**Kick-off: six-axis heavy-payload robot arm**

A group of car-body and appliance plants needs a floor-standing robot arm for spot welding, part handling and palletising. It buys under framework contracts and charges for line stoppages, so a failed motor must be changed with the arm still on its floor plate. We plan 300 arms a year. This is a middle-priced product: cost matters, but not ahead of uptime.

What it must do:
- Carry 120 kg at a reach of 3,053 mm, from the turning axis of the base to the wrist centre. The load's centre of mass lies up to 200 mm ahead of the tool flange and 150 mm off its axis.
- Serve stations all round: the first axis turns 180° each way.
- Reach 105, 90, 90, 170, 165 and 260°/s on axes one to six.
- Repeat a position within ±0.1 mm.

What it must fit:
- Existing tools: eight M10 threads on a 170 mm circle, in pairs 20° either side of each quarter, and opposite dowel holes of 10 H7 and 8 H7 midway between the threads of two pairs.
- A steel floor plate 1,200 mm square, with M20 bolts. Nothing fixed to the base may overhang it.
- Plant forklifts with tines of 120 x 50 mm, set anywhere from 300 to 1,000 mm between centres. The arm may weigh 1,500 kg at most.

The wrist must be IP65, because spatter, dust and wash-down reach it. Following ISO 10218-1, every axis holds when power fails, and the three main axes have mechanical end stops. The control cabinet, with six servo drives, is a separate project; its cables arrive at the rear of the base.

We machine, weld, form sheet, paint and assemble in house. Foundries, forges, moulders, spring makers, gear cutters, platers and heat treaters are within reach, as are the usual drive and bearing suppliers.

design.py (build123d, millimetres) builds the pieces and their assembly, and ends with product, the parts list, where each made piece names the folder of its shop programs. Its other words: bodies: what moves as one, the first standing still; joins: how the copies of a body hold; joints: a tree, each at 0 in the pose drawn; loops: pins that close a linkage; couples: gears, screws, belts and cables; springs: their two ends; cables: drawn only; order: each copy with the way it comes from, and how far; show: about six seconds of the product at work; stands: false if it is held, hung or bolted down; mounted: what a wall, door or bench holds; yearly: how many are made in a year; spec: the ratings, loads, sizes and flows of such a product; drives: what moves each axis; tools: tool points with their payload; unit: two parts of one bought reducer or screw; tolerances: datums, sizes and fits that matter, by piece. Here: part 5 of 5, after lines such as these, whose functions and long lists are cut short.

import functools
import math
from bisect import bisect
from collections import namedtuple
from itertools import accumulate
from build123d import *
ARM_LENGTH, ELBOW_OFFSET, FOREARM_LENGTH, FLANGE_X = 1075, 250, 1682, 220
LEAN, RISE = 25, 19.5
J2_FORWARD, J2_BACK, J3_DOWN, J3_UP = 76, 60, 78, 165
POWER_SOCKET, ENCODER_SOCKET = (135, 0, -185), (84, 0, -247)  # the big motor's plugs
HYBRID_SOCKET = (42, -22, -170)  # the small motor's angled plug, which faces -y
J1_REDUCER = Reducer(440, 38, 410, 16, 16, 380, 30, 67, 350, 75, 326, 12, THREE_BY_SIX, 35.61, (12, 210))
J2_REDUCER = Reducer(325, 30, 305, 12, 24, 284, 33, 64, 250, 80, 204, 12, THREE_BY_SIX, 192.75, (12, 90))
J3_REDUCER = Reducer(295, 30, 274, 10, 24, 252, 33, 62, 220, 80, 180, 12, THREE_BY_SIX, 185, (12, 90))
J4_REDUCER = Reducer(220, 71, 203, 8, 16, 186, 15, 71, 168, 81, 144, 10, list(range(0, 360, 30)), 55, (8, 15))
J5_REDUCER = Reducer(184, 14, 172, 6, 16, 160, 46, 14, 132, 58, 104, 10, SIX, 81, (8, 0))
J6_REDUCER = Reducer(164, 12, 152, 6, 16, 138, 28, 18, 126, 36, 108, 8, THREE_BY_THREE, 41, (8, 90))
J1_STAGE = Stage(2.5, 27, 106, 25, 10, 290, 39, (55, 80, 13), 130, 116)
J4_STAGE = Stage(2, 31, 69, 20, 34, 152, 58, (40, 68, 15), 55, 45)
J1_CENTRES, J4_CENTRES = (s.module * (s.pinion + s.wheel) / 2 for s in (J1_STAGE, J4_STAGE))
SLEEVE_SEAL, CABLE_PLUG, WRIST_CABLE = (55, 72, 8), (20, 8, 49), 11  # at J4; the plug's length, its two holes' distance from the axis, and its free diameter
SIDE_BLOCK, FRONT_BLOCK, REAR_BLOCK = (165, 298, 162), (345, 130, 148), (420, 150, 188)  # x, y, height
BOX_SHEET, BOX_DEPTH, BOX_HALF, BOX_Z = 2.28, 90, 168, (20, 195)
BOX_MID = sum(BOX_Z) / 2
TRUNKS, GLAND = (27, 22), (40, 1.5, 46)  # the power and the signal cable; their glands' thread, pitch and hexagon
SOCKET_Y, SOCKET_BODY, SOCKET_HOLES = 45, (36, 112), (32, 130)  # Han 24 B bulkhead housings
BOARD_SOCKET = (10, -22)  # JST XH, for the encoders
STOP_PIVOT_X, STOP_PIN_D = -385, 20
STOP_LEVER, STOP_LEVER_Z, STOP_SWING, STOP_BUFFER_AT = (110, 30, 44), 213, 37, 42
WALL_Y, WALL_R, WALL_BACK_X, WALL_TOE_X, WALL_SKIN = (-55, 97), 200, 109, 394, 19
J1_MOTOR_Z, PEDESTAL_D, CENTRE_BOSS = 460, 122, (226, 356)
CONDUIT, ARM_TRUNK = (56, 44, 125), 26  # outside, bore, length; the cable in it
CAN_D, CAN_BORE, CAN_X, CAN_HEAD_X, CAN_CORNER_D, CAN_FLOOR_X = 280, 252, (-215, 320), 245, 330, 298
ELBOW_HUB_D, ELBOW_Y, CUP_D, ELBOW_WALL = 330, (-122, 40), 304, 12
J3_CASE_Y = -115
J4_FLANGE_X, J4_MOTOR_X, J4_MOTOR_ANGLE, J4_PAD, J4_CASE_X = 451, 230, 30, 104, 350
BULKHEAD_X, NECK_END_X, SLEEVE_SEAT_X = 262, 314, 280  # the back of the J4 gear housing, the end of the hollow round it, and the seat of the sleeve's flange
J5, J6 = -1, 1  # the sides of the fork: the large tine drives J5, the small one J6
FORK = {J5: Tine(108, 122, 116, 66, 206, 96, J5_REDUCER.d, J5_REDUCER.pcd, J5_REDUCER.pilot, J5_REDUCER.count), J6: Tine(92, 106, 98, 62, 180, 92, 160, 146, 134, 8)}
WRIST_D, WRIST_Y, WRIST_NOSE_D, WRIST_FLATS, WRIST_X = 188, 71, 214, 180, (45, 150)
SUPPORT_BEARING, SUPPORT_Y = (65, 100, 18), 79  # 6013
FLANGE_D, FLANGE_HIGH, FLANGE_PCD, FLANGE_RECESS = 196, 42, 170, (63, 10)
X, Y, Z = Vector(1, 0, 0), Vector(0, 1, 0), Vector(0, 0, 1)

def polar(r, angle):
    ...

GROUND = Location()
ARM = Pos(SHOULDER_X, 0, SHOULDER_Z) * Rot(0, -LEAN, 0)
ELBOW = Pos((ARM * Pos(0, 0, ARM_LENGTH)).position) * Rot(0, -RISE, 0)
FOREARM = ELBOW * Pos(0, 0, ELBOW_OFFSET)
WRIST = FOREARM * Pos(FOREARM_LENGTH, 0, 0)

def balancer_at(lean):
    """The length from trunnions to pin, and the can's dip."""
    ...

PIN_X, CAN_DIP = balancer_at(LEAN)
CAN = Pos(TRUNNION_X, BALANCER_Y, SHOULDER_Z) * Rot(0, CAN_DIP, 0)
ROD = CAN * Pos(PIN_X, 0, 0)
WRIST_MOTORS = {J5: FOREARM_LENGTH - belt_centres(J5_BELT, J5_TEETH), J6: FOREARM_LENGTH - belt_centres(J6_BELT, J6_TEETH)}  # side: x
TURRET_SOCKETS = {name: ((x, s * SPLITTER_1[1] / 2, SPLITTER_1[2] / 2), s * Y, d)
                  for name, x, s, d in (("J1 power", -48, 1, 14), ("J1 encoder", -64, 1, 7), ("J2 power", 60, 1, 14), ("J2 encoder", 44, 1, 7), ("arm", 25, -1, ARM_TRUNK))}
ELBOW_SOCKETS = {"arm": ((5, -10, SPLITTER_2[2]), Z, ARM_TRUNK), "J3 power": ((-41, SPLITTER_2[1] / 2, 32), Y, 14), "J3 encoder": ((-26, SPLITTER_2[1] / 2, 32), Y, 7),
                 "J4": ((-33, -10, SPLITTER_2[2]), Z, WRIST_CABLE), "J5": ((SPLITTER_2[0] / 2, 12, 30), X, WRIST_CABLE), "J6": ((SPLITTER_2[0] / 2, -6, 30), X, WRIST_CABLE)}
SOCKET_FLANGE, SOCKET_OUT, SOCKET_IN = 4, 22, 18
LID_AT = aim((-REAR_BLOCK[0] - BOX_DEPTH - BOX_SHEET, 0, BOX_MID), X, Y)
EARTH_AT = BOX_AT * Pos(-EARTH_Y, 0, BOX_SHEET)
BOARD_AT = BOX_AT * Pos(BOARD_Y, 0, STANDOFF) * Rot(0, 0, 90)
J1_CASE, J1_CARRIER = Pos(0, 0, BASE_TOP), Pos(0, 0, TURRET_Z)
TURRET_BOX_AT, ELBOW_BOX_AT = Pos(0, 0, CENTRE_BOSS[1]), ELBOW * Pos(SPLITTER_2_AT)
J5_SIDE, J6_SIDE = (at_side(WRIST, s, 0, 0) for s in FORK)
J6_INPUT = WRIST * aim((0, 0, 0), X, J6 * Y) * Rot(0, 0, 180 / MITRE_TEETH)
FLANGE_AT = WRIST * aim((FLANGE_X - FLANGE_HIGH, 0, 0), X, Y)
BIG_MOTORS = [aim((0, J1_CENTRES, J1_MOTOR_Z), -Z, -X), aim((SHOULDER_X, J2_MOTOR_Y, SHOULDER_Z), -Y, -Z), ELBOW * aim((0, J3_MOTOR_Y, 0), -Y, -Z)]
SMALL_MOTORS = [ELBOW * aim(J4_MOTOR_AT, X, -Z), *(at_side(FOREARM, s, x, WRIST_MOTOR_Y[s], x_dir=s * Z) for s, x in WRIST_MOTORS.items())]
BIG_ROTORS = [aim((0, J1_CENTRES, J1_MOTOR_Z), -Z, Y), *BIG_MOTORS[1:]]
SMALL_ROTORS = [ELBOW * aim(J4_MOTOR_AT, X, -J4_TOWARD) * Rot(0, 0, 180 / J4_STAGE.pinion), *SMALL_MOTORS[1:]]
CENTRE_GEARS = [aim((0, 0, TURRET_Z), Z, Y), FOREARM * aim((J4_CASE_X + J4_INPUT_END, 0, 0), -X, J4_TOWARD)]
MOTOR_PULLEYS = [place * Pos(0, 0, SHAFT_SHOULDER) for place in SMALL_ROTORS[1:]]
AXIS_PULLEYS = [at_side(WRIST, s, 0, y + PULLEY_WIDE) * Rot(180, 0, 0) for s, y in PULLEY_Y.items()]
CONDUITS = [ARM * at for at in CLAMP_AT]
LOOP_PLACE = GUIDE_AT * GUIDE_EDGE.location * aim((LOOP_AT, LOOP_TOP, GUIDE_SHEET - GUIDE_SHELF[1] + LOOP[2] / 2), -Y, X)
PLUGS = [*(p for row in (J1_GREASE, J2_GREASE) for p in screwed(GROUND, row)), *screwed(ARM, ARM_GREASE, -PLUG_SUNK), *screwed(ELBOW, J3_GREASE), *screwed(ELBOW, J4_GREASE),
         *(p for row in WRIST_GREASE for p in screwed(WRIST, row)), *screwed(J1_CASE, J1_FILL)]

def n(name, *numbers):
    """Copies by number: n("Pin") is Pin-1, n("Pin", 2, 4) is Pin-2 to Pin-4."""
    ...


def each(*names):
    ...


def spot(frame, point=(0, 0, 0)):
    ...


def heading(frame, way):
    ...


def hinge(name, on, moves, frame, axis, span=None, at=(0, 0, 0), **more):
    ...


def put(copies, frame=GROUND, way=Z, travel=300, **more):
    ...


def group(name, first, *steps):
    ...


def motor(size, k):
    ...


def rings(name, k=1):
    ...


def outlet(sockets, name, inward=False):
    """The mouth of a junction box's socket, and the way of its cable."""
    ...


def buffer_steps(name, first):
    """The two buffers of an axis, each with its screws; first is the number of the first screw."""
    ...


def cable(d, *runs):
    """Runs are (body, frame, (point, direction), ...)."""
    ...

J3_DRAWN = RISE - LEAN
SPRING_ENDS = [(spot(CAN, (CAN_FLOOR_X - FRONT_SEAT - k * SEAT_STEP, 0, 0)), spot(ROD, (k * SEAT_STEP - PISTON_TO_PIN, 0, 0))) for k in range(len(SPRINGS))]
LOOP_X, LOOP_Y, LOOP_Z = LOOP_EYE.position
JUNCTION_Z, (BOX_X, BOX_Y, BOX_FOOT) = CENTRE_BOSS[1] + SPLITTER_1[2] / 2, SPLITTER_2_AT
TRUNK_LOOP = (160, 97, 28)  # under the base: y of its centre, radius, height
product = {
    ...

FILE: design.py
    # Screws are class 12.9 (10.9 with button or sunk heads) and set in thread locker.
    # The faces of the carriers, the forearm's root, the bearing housing, the J4 motor and the J4 sleeve's flange, and the top of the J1 sleeve, get flange sealant
    # The connector box's corners are welded shut; its floor, and its rim under the lid, are bedded in silicone sealant
    "joins": [
        *([f"Bracket upright-{k}", f"Bracket foot-{k}", "weld"] for k in range(1, 5)), ["Guide loop-1", "Cable guide-1", "weld"],
        *([f"Board standoff-{k}", "Connector box-1", "press"] for k in range(1, 5)), *([f"Box nut-{k}", "Connector box-1", "press"] for k in range(1, 5)),
        *([f"Lid nut-{k}", "Connector lid-1", "press"] for k in range(1, 11)), ["Stop pin-1", "Base-1", "press"], ["Guide bush-1", "Balancer can-1", "press"],
        *([pin, "Root ring-1", "press"] for pin in each("Forearm dowel", "Forearm diamond pin")), *([f"Stop dowel-{k}", piece, "press"] for k, piece in enumerate(("Base-1", "Base-1", "Turret-1", "Turret-1"), 1)),
        *([f"{name} dowel-{k}", f"J{first + k} reducer carrier-1", "press"] for name, first in (("Carrier", 0), ("Wrist", 3)) for k in (1, 2, 3)),
        ["J1 gear bearing inner-1", "J1 centre gear-1", "press"], *([f"{name} pinion bearing inner-1", f"{name} pinion-1", "press"] for name in ("J1", "J4")),
        ["Eye pin-1", "Rod eye-1", "press"], ["Rod wiper-1", "Guide bush-1", "press"], ["Sleeve seal-1", "Root ring-1", "press"], ["Cable plug-1", "J4 sleeve-1", "press"],
        ["Pin bearing outer-1", "Balancer can-1", "press"], ["Pin bearing outer-2", "Balancer can-1", "press"], ["Pin bearing outer-3", "Rod eye-1", "press"],
        ["Support bearing outer-1", "Bearing housing-1", "press"], ["Support bearing inner-1", "Wrist trunnion-1", "press"],
        *([f"Shaft bearing outer-{k}", "Wrist trunnion-1", "press"] for k in (1, 2)), *([f"Shaft bearing inner-{k}", "Cross shaft-1", "press"] for k in (1, 2)),
        ["Shaft seal-1", "Wrist trunnion-1", "press"], ["Flange seal-1", "Seal ring-1", "press"],
    ],
    # The pin holes of the J1 stop are reamed through both pieces, screwed together, and the pins are set in retaining compound.
    "tolerances": {"together": [["Base", "Stop bridge"], ["Turret", "Stop dog"]]},

    "joints": [
        hinge("J1", "base", "turret", J1_CARRIER, Z, [-180, 180]),
        hinge("J2", "turret", "lower arm", ARM, -Y, [-J2_FORWARD - LEAN, J2_BACK - LEAN], (0, WALL_Y[0], 0)),
        hinge("J3", "lower arm", "elbow", ELBOW, -Y, [-J3_DOWN - J3_DRAWN, J3_UP - J3_DRAWN], (0, J3_CASE_Y, 0)),
        hinge("J4", "elbow", "forearm", FOREARM, X, [-355, 355], (J4_FLANGE_X, 0, 0)),
        hinge("J5", "forearm", "wrist", WRIST, -Y, [-125, 125]),
        hinge("J6", "wrist", "flange", FLANGE_AT, Z, [-360, 360]),
        hinge("stop lever", "base", "stop lever", Pos(STOP_PIVOT_X, 0, STOP_LEVER_Z), Z, [-STOP_SWING, STOP_SWING], slack=True),  # the dog swings it aside, so that J1 reaches 180 degrees both ways
        hinge("balancer swing", "turret", "balancer", CAN, Y),
        {"name": "balancer stroke", "type": "slide", "on": "balancer", "moves": "balancer rod", "at": spot(CAN, (CAN_X[1], 0, 0)), "axis": heading(CAN, X),
         "range": [round(balancer_at(0)[0] - PIN_X - 1), round(balancer_at(J2_FORWARD)[0] - PIN_X + 1)]},
        hinge("J1 centre gear", "turret", "J1 centre gear", CENTRE_GEARS[0], Z), hinge("J1 rotor", "turret", "J1 rotor", BIG_ROTORS[0], -Z),
        hinge("J2 rotor", "turret", "J2 rotor", BIG_ROTORS[1], Z), hinge("J3 rotor", "elbow", "J3 rotor", BIG_ROTORS[2], Z),
        hinge("J4 centre gear", "elbow", "J4 centre gear", CENTRE_GEARS[1], -Z), hinge("J4 rotor", "elbow", "J4 rotor", SMALL_ROTORS[0], Z),
        hinge("J5 input", "forearm", "J5 input", J5_SIDE, Z, at=(0, 0, FORK[J5].seat)), hinge("J5 rotor", "forearm", "J5 rotor", SMALL_ROTORS[1], Z),
        hinge("J6 input", "wrist", "J6 input", J6_INPUT, Z, at=(0, 0, WRIST_X[1])), hinge("cross shaft", "wrist", "cross shaft", J6_SIDE, Z, at=(0, 0, SUPPORT_Y)),
        hinge("J6 rotor", "forearm", "J6 rotor", SMALL_ROTORS[2], Z),
    ],
    "loops": [{"between": ["balancer rod", "lower arm"], "at": spot(ROD), "axis": [0, 1, 0]}],
    "couples": [
        {"follows": "J1 centre gear", "drive": "J1", "ratio": J1_REDUCER.ratio - 1, "between": ["J1 centre gear-1", "J1 reducer carrier-1"], "unit": True},
        {"follows": "J1 rotor", "drive": "J1 centre gear", "ratio": -J1_STAGE.wheel / J1_STAGE.pinion, "between": ["J1 pinion-1", "J1 centre gear-1"]},
        {"follows": "J2 rotor", "drive": "J2", "ratio": J2_REDUCER.ratio, "between": ["J2 input gear-1", "J2 reducer carrier-1"], "unit": True},
        {"follows": "J3 rotor", "drive": "J3", "ratio": -J3_REDUCER.ratio, "between": ["J3 input gear-1", "J3 reducer carrier-1"], "unit": True},
        {"follows": "J4 centre gear", "drive": "J4", "ratio": -J4_REDUCER.ratio, "between": ["J4 input shaft-1", "J4 reducer carrier-1"], "unit": True},
        {"follows": "J4 rotor", "drive": "J4 centre gear", "ratio": -J4_STAGE.wheel / J4_STAGE.pinion, "between": ["J4 pinion-1", "J4 centre gear-1"]},
        {"follows": "J5 input", "drive": "J5", "ratio": J5_REDUCER.ratio, "between": ["J5 input shaft-1", "J5 reducer carrier-1"], "unit": True},
        {"follows": "J5 rotor", "drive": "J5 input", "between": ["Motor pulley-1", "J5 pulley-1"], "belt": "J5 belt-1"},
        {"follows": "J6 input", "drive": "J6", "ratio": J6_REDUCER.ratio, "between": ["J6 input shaft-1", "J6 reducer carrier-1"], "unit": True},
        # Tilting J5 also rolls the mitre gears on each other, which turns J6 by 1/41 of it unless the controller follows with the J6 motor
        {"follows": "cross shaft", "drive": "J6 input", "ratio": -1, "between": ["Mitre gear-1", "Mitre gear-2"]},
        {"follows": "J6 rotor", "drive": "cross shaft", "between": ["Motor pulley-2", "J6 pulley-1"], "belt": "J6 belt-1"},
    ],
    "springs": [{"copy": f"{name} spring-1", "from": ["balancer", a], "to": ["balancer rod", b]} for name, (a, b) in zip(("Outer", "Middle", "Inner"), SPRING_ENDS)],
    "drives": [
        {"joint": "J1", "by": ["Main motor-1", "Main rotor-1"], "rated": 3136, "peak": 7840, "speed": 105, "brake": True},
        {"joint": "J2", "by": ["Main motor-2", "Main rotor-2"], "rated": 4850, "peak": 12140, "speed": 90, "brake": True},
        {"joint": "J3", "by": ["Main motor-3", "Main rotor-3"], "rated": 3724, "peak": 9310, "speed": 90, "brake": True},
        {"joint": "J4", "by": ["Wrist motor-1", "Wrist rotor-1"], "rated": 588, "peak": 1760, "speed": 170, "brake": True},
        {"joint": "J5", "by": ["Wrist motor-2", "Wrist rotor-2"], "rated": 600, "peak": 1500, "speed": 165, "brake": True},
        {"joint": "J6", "by": ["Wrist motor-3", "Wrist rotor-3"], "rated": 390, "peak": 1030, "speed": 260, "brake": True, "with": "J5"},
    ],
    "tools": [{"on": "Tool flange-1", "at": spot(WRIST, (FLANGE_X, 0, 0)), "payload_kg": 120}],
    # Rails, all from the controller's cabinet (three-phase 380 V, 8 kVA), which is left out:
    #   motor power, 0 to 400 V, from drives 1 to 6: 16.5 A rated and 41 A peak for J1 to J3 (2.5 mm2), 6 A and 18 A for J4 to J6 (0.75 mm2), at the power socket
    #   brakes, 24 V from the safety board's six brake outputs: 1.3 A each for J1 to J3, 0.8 A each for J4 to J6, in the motor's power cable
    #   encoders, 5 V 0.15 A each from their drive, with the winding's temperature sensor, at the signal socket; 3.6 V backup from the battery board
    #   user line, 32 x 0.2 mm2, from the signal socket to the socket on the elbow's junction box
    # The cabinet's breaker and the drives' current limits protect these; on the battery board a diode guards each cell, and 100 ohms limit a short.
    # Emergency stop, gate and enabling switch open two channels in the cabinet, which take the drives' torque off and drop the brakes.
    # The harness, with its two open loops at shoulder and elbow
    "cables": [
        # Power and signal trunks: sockets, glands, a loop under the base, and through the J1 sleeve into the turret's junction box; 1.1 m lie free to take J1's twist
        *(cable(d, ("base", GROUND, ((SOCKET_IN - REAR_BLOCK[0] - BOX_DEPTH - BOX_SHEET, s * SOCKET_Y, BOX_MID), X), ((45 - REAR_BLOCK[0], s * SOCKET_Y, BOX_MID), X), ((-200, s * 52, 45), (1, s * 0.2, -0.3)),
                    *(((x, s * (TRUNK_LOOP[0] + y), TRUNK_LOOP[2]), (y, -s * x, 0)) for x, y in (polar(TRUNK_LOOP[1], angle) for angle in (180, 90, 0))), ((40, s * 58, 68), (-1, -s * 0.9, 1.1))),
                ("turret", GROUND, ((0, s * 25, 185), Z), ((0, s * 25, CENTRE_BOSS[1]), Z))) for d, s in zip(TRUNKS, (1, -1))),
        # Earth: the power socket's PE contact to the box and the base, on a screw of its own. Each motor, and through it its link, is earthed by its power cable
        cable(4, ("base", EARTH_AT, ((19, 0, 3.2), X), ((38, 0, 40), Z)), ("base", LID_AT, ((SOCKET_Y + SOCKET_BODY[0] / 2, 0, SOCKET_IN - 6), -X))),
        # Encoder backup: battery board to the signal socket
        cable(4, ("base", BOARD_AT, ((*BOARD_SOCKET, 8), Z)), ("base", LID_AT, ((-SOCKET_Y - SOCKET_BODY[0] / 2, 0, SOCKET_IN - 6), X))),
        # J1 motor: power and brake, encoder
        cable(14, ("turret", TURRET_BOX_AT, outlet(TURRET_SOCKETS, "J1 power")), ("turret", GROUND, ((-105, 125, JUNCTION_Z + 10), (-1, 0.5, 0.3)), ((-190, J1_CENTRES, 500), Z), ((-195, J1_CENTRES, 605), Z)),
              ("turret", BIG_MOTORS[0], (POWER_SOCKET, -X))),
        cable(7, ("turret", TURRET_BOX_AT, outlet(TURRET_SOCKETS, "J1 encoder")), ("turret", GROUND, ((-115, 105, JUNCTION_Z + 10), (-1, 0.4, 0.3)), ((-195, J1_CENTRES - 22, 500), Z), ((-190, J1_CENTRES - 22, 660), Z)),
              ("turret", BIG_MOTORS[0], (ENCODER_SOCKET, -X))),
        # J2 motor: power and brake, encoder
        cable(14, ("turret", TURRET_BOX_AT, outlet(TURRET_SOCKETS, "J2 power")), ("turret", GROUND, ((110, 180, JUNCTION_Z), (1, 1.3, 0)), ((240, 262, 400), (1, 0.1, 0.4))),
              ("turret", BIG_MOTORS[1], (POWER_SOCKET, -X))),
        cable(7, ("turret", TURRET_BOX_AT, outlet(TURRET_SOCKETS, "J2 encoder")), ("turret", GROUND, ((95, 185, JUNCTION_Z), (1, 1.5, 0)), ((240, 300, 410), (1, 0.4, 0.5))),
              ("turret", BIG_MOTORS[1], (ENCODER_SOCKET, -X))),
        # Arm trunk, for J3 to J6 and the user line: loop at the shoulder, up the lower arm, loop at the elbow, through the guide
        cable(ARM_TRUNK, ("turret", TURRET_BOX_AT, outlet(TURRET_SOCKETS, "arm")),
              ("turret", GROUND, ((25, -205, JUNCTION_Z - 5), -Y), ((125, -305, JUNCTION_Z - 5), X), ((175, -305, JUNCTION_Z - 3), (1, 0, 0.1))),
              ("lower arm", ARM, ((20, -300, -10), (0.45, 0.1, 1))), ("lower arm", CONDUITS[0], ((0, 0, -55), Z), ((0, 0, 75), Z)), ("lower arm", ARM, ((60, -165, 560), (0, -0.15, 1))),
              ("lower arm", CONDUITS[1], ((0, 16, -150), (0, -0.2, 1)), ((0, 0, -52), Z), ((0, 0, 80), Z)),
              ("elbow", ELBOW, ((130, -400, 220), (0.8, -0.05, 0.9)), ((LOOP_X, LOOP_Y - 20, LOOP_Z), Y), ((LOOP_X, LOOP_Y + 14, LOOP_Z), Y), ((LOOP_X - 75, BOX_Y - 14, LOOP_Z - 8), (-1, 0, -0.25)),
               ((BOX_X + 5, BOX_Y - 10, LOOP_Z - 110), -Z)), ("elbow", ELBOW_BOX_AT, outlet(ELBOW_SOCKETS, "arm", True))),
        # J3 motor: power and brake, encoder
        cable(14, ("elbow", ELBOW_BOX_AT, outlet(ELBOW_SOCKETS, "J3 power")), ("elbow", ELBOW, ((BOX_X - 41, ELBOW_Y[1] + 8, BOX_FOOT + 32), Y), ((-50, 100, 122), (-1, 0.25, -0.5)),
                   ((-106, 125, 35), (0, 0.25, -1)), ((-100, 152, -65), (0.3, 0.3, -1))),
              ("elbow", BIG_MOTORS[2], (Vector(POWER_SOCKET) - (13, 19, 0), Y))),
        cable(7, ("elbow", ELBOW_BOX_AT, outlet(ELBOW_SOCKETS, "J3 encoder")), ("elbow", ELBOW, ((BOX_X - 26, ELBOW_Y[1] + 8, BOX_FOOT + 32), Y), ((-40, 125, 124), (-1, 0.3, -0.5)),
                  ((-102, 160, 45), (0, 0.4, -1)), ((-92, 222, -40), (0.4, 0.4, -1))), ("elbow", BIG_MOTORS[2], (Vector(ENCODER_SOCKET) - (10, 11, 0), Y))),
        # J4 motor: one hybrid cable for power, brake and encoder
        cable(WRIST_CABLE, ("elbow", ELBOW_BOX_AT, outlet(ELBOW_SOCKETS, "J4")), ("elbow", SMALL_MOTORS[0], (HYBRID_SOCKET, Y))),
        # J5 and J6 motors: hybrid cables, sealed in the J4 sleeve and free to twist along the forearm; each is plugged in through the window under the opposite cover
        cable(WRIST_CABLE, ("elbow", ELBOW_BOX_AT, outlet(ELBOW_SOCKETS, "J5")), ("elbow", ELBOW, *(((x, CABLE_PLUG[1], ELBOW_OFFSET), X) for x in (BULKHEAD_X - 10, J4_FLANGE_X + 15))),
              ("forearm", FOREARM, ((1080, 18, -20), (1, 0.1, -0.15)), ((WRIST_MOTORS[J6] - 55, 30, -56.5), X), ((WRIST_MOTORS[J6] + 45, 45, -56.5), X)), ("forearm", SMALL_MOTORS[1], (HYBRID_SOCKET, Y))),
        cable(WRIST_CABLE, ("elbow", ELBOW_BOX_AT, outlet(ELBOW_SOCKETS, "J6")), ("elbow", ELBOW, *(((x, -CABLE_PLUG[1], ELBOW_OFFSET), X) for x in (BULKHEAD_X - 10, J4_FLANGE_X + 15))),
              ("forearm", FOREARM, ((1080, -35, 20), (1, -0.2, 0.12))), ("forearm", SMALL_MOTORS[2], (HYBRID_SOCKET, Y))),
    ],
    "order": [
        # The base stands on an open stand until the turret's screws are in from below
        {"put": ["Base-1"]},
        *(step for k in range(1, 5) for step in (group(f"bracket {k}", n("Bracket foot", k), put(n("Bracket upright", k))), put([f"@bracket {k}"]))),
        put(n("Bracket screw", 1, 16), travel=60),
        put([*each("Stop pin"), *n("Stop dowel", 1, 2)], travel=40), put(each("Stop washer"), travel=80), put(each("Stop lever"), travel=80),
        group("bridge", each("Stop bridge"), *buffer_steps("J1", 1)), put(["@bridge"], travel=80), put(n("Bridge screw", 1, 4), travel=80),
        group("J1 reducer", each("J1 reducer case", "J1 reducer carrier", "J1 centre gear"), put(each("J1 O-ring", "J1 sleeve O-ring"), way=-Z, travel=40), put(each("J1 sleeve"), way=-Z, travel=200),
              put(n("J1 sleeve screw", 1, 4), way=-Z, travel=30), put(rings("J1 gear bearing"), travel=60), put(each("Carrier dowel"), travel=40), put(n("Grease plug", 15), PLUGS[14], Z, 20)),
        put(["@J1 reducer"], travel=150), put(n("J1 case screw", 1, 16), travel=100),
        group("turret", each("Turret"), put(n("Stop dowel", 3, 4), way=-Z, travel=40), put(each("Stop dog"), way=-Z, travel=50), put(n("Dog screw", 1, 4), way=-Z, travel=80),
              put(n("Grease plug", 1), travel=20), put(n("Grease plug", 2, 3), way=Y, travel=60)),
        put(["@turret"], travel=200), put(n("J1 carrier screw", 1, 18), way=-Z, travel=130),
        {"put": each("Turret junction box"), "path": [[0, 0, 30], [0, -130, 0], [0, 0, 400]]}, put(n("Junction screw", 1, 2), travel=50),
        group("J1 drive", motor("Main", 1), group("J1 pinion", each("J1 pinion"), put(rings("J1 pinion bearing"), travel=140)), put(["@J1 pinion"], way=-Z, travel=60), put(each("J1 pinion screw"), way=-Z, travel=160)),
        put(n("Motor O-ring", 1), travel=400), put(["@J1 drive"], travel=500), put(n("Main motor screw", 1, 4), travel=280),
        group("J2 reducer", each("J2 reducer case", "J2 reducer carrier"), put(each("J2 O-ring"), way=Y, travel=50), put(n("Carrier dowel", 2), way=-Y, travel=40)),
        put(["@J2 reducer"], way=-Y, travel=400), put(n("J2 case screw", 1, 24), way=-Y, travel=100),
        group("lower arm", each("Lower arm"), *buffer_steps("J2", 3), put(n("Grease plug", 4, 7), way=-Y, travel=120)),
        {"put": ["@lower arm"], "path": [[0, -95, 0], [0, 0, 600]]}, put(n("J2 carrier screw", 1, 18), way=-Y, travel=140),
        group("J2 drive", motor("Main", 2), put(each("J2 input gear"), way=-Y, travel=60), put(n("Input gear screw", 1), way=-Y, travel=60)),
        put(n("Motor O-ring", 2), way=Y, travel=80), put(["@J2 drive"], way=Y, travel=200), put(n("Main motor screw", 5, 8), way=Y, travel=280),
        group("balancer", each("Balancer can"), put(each("Guide bush"), CAN, X, 70), put(each("Rod wiper"), CAN, X, 20), put(each("Front spring seat"), CAN, -X, 540),
              *(put(each(f"{name} spring"), CAN, -X, 520) for name in ("Inner", "Middle", "Outer")),
              # A press holds the springs in until the eye is on the rod; then the eye bears on the guide bush and keeps the can safe to handle
              group("piston", each("Balancer rod"), put(each("Piston"), CAN, -X, 80), put(each("Rod nut"), CAN, -X, 40)), put(["@piston"], CAN, -X, 640),
              put(each("End plate"), CAN, -X, 40), put(n("End plate screw", 1, 12), CAN, -X, 30),
              group("eye", each("Rod eye"), put(rings("Pin bearing", 3), way=-Y, travel=50)), put(["@eye"], CAN, X, 50), put(each("Eye pin"), way=-Y, travel=50),
              put(n("Eye spacer", 1), way=-Y, travel=20), put(n("Eye spacer", 2), way=Y, travel=20),
              put(rings("Pin bearing", 1), way=-Y, travel=50), put(rings("Pin bearing", 2), way=Y, travel=50), put(n("Grease nipple", 1, 2), CAN, Z, 20)),
        # An M16 jack screw in the end plate pushes the rod out until the eye meets the clevis; with the pins in, the breather takes its place
        put(["@balancer"], CAN, -X, 800), put(n("Trunnion pin", 1), way=-Y, travel=100), put(n("Trunnion pin", 2), way=Y, travel=100), put(n("Pin set screw", 1, 2), way=-X, travel=70),
        group("rod pin", each("Rod pin"), put(n("Grease nipple", 3), way=Y, travel=20)), put(["@rod pin"], way=-Y, travel=330), {"put": each("Pin cap"), "path": [[0, -60, 0], [0, 0, 200], [0, -200, 0]]},
        {"put": n("Pin set screw", 3), "path": [[70 * v for v in heading(ARM, -X)], [0, -100, 0], [0, 0, 500]]}, put(each("Breather"), CAN, -X, 30),
        group("elbow", each("Elbow housing"),
              group("J3 reducer", each("J3 reducer case", "J3 reducer carrier"), put(each("J3 O-ring"), way=Y, travel=50), put(n("Carrier dowel", 3), way=-Y, travel=40)),
              put(["@J3 reducer"], way=-Y, travel=100), put(n("J3 case screw", 1, 24), way=Y, travel=260), put(n("Grease plug", 8, 10), way=Y, travel=120),
              {"put": n("Grease plug", 11, 12), "path": [[130 * v for v in heading(ELBOW, -X)], [0, 50, 0], [250 * v for v in heading(ELBOW, Z)]]},
              group("J3 drive", motor("Main", 3), put(each("J3 input gear"), way=-Y, travel=60), put(n("Input gear screw", 2), way=-Y, travel=60)),
              put(n("Motor O-ring", 3), way=Y, travel=160), put(["@J3 drive"], way=Y, travel=220), put(n("Main motor screw", 9, 12), way=Y, travel=280),
              *buffer_steps("J3", 7),
              put(each("Elbow junction box"), ELBOW, Z, 220), put(n("Junction screw", 3, 4), ELBOW, Z, 60),
              put(each("J4 sleeve"), ELBOW, X, 220), put(n("J4 sleeve screw", 1, 4), ELBOW, X, 200), put(each("Cable plug"), ELBOW, -X, 30),
              group("J4 reducer", each("J4 reducer case", "J4 reducer carrier", "J4 input shaft"), put(each("J4 O-ring"), ELBOW, -X, 60), put(each("J4 centre gear"), ELBOW, -X, 30),
                    put(n("J4 gear screw", 1, 8), ELBOW, -X, 40), put(each("J4 face O-ring", "Wrist dowel"), ELBOW, X, 30)),
              put(["@J4 reducer"], ELBOW, X, 200), put(n("J4 case screw", 1, 16), ELBOW, X, 110),
              group("root ring", each("Root ring"), put(each("Sleeve seal", "Forearm dowel", "Forearm diamond pin"), ELBOW, X, 30)), put(["@root ring"], ELBOW, X, 60), put(n("J4 carrier screw", 1, 12), ELBOW, X, 60),
              group("J4 drive", motor("Wrist", 1), group("J4 pinion", each("J4 pinion"), put(rings("J4 pinion bearing"), ELBOW, -X, 60)), put(["@J4 pinion"], ELBOW, X, 40), put(each("J4 pinion screw"), ELBOW, X, 90)),
              put(["@J4 drive"], ELBOW, -X, 300), put(n("J4 motor screw", 1, 4), ELBOW, -X, 180),
              group("guide", each("Cable guide"), put(each("Guide loop"), LOOP_PLACE, -Z, 30)), put(["@guide"], way=-Y, travel=30), put(n("Guide screw", 1, 4), way=-Y, travel=25)),
        put(["@elbow"], way=Y, travel=200), put(n("J3 carrier screw", 1, 18), way=-Y, travel=120),
        put(each("Shoulder plate", "Elbow plate"), way=-Y, travel=120), put(n("Hub cap", 1, 2), way=-Y, travel=130),
        *(group(f"conduit {k}", n("Conduit clamp", k), put(n("Conduit", k), CONDUITS[k - 1], -Y, 50), put(n("Conduit clamp", k + 2), CONDUITS[k - 1], -Y, 50)) for k in (1, 2)),
        {"put": ["@conduit 1"], "path": [[50 * v for v in heading(CONDUITS[0], -Z)], [0, -200, 0]]}, put(["@conduit 2"], way=-Y, travel=120),
        *(put(n("Clamp screw", 2 * k - 1, 2 * k), CONDUITS[k - 1], -Y, 150) for k in (1, 2)),
        group("forearm", each("Forearm"),
              group("wrist", each("Wrist body"), put(n("Grease plug", 13), WRIST, Z, 20), put(n("Grease plug", 14), WRIST, -Z, 20),
                    group("J6 reducer", each("J6 reducer case", "J6 reducer carrier", "J6 input shaft"), put(each("J6 O-ring"), WRIST, -X, 140), put(n("Mitre gear", 2), WRIST, -X, 40),
                          put(n("Mitre set screw", 2), J6_INPUT, -X, 20), put(n("Wrist dowel", 3), WRIST, X, 30)),
                    put(["@J6 reducer"], WRIST, X, 150), put(n("J6 case screw", 1, 16), WRIST, X, 40),
                    group("seal ring", each("Seal ring"), put(each("Flange seal"), WRIST, X, 20)), put(["@seal ring"], WRIST, X, 50), put(n("Ring screw", 1, 6), WRIST, X, 45),
                    put(each("Tool flange"), WRIST, X, 30), put(n("Flange screw", 1, 9), WRIST, X, 60)),
              put(["@wrist"], WRIST, X, 250),
              group("J5 reducer", each("J5 reducer case", "J5 reducer carrier", "J5 input shaft"), put(each("J5 O-ring"), J5_SIDE, -Z, 60), put(n("Wrist dowel", 2), J5_SIDE, -Z, 30)),
              put(["@J5 reducer"], J5_SIDE, Z, 100), put(n("J5 case screw", 1, 16), J5_SIDE, Z, 50), put(n("J5 carrier screw", 1, 6), J5_SIDE, Z, 110),
              group("cross shaft", each("Wrist trunnion"), group("shaft with bearing", each("Cross shaft"), put(rings("Shaft bearing", 2), J6_SIDE, -Z, 80)), put(["@shaft with bearing"], J6_SIDE, Z, 110),
                    put(rings("Shaft bearing", 1), J6_SIDE, -Z, 45), put(each("Shaft seal"), J6_SIDE, Z, 50), put(n("Key", 1, 2), WRIST, X, 80), put(n("Mitre gear", 1), J6_SIDE, -Z, 40), put(n("Mitre set screw", 1), WRIST, -X, 70)),
              put(["@cross shaft"], J6_SIDE, Z, 120), put(n("Trunnion screw", 1, 6), J6_SIDE, Z, 110),
              group("support", each("Bearing housing"), put(rings("Support bearing"), J6_SIDE, -Z, 30)), put(["@support"], J6_SIDE, Z, 80), put(n("Housing screw", 1, 8), J6_SIDE, Z, 45),
              *(step for k, s, name in ((1, J5, "J5"), (2, J6, "J6")) for step in (
                  group(f"{name} drive", motor("Wrist", k + 1), put(n("Motor plate", k), way=s * Y, travel=50), put(n("Wrist motor screw", 4 * k - 3, 4 * k), way=-s * Y, travel=170),
                        put(n("Motor pulley", k), way=s * Y, travel=40), put(n("Pulley set screw", k), MOTOR_PULLEYS[k - 1], -X, 30)),
                  put([f"@{name} drive"], way=s * Y, travel=220), put(n("Plate screw", 4 * k - 3, 4 * k), way=s * Y, travel=30),
                  put(each(f"{name} belt"), way=s * Y, travel=40), put(each(f"{name} pulley"), way=s * Y, travel=40), put(n("Pulley set screw", k + 2), AXIS_PULLEYS[k - 1], -X, 45),
                  put(each(f"{name} gasket"), way=s * Y, travel=40), put(each(f"{name} cover"), way=s * Y, travel=40), put(n("Cover screw", 16 * k - 15, 16 * k), way=s * Y, travel=40)))),
        put(["@forearm"], FOREARM, X, 100),
        *({"put": n("Forearm screw", k, k + 3), "path": [[90 * v for v in heading(FOREARM, X)], [250 * v for v in heading(FOREARM, way)]]} for k, way in ((1, Z), (5, -Z))),
        group("connector box", each("Connector box"), put(n("Board standoff", 1, 4), way=X, travel=20), put(n("Box nut", 1, 2), way=Y, travel=20), put(n("Box nut", 3, 4), way=-Y, travel=20),
              put(each("Power gland", "Signal gland"), way=X, travel=20), put(n("Gland nut", 1, 2), way=-X, travel=110)),
        put(["@connector box"], way=-X, travel=60), put(n("Box screw", 1, 4), way=-X, travel=110), put(each("Earth lug"), way=-X, travel=100), put(each("Earth screw"), way=-X, travel=110),
        put(each("Battery board"), way=-X, travel=100), put(n("Board screw", 1, 4), way=-X, travel=100),
        group("lid", each("Connector lid"), put(n("Lid nut", 1, 10), way=X, travel=20), put(each("Power socket", "Signal socket"), way=-X, travel=40), put(n("Socket screw", 1, 8), way=-X, travel=30),
              put(each("Hatch gasket"), way=-X, travel=20), put(each("Battery hatch"), way=-X, travel=20), put(n("Hatch screw", 1, 2), way=-X, travel=20)),
        put(["@lid"], way=-X, travel=80), put(n("Lid screw", 1, 2), way=Y, travel=20), put(n("Lid screw", 3, 4), way=-Y, travel=20),
    ],
    "show": [
        {"move": {"J1": -60, "J2": -60, "J3": 15, "J5": -65}, "seconds": 1.3},
        {"move": {"J2": -25, "J3": 20, "J6": 120}, "seconds": 0.8},
        {"move": {"J1": 60, "J4": 180, "J5": 65, "J6": -120}, "seconds": 1.5},
        {"move": {"J2": -65, "J3": 25}, "seconds": 0.9},
        {"move": {"J1": 0, "J2": 0, "J3": 0, "J4": 0, "J5": 0, "J6": 0}, "seconds": 1.5},
    ],
    "stands": False,
    "mounted": ["Base-1"],
    "spec": {"grams": 1300000, "ip": 65, "mates": [["Tool flange-1", f"PCD {FLANGE_PCD}"]]},
}
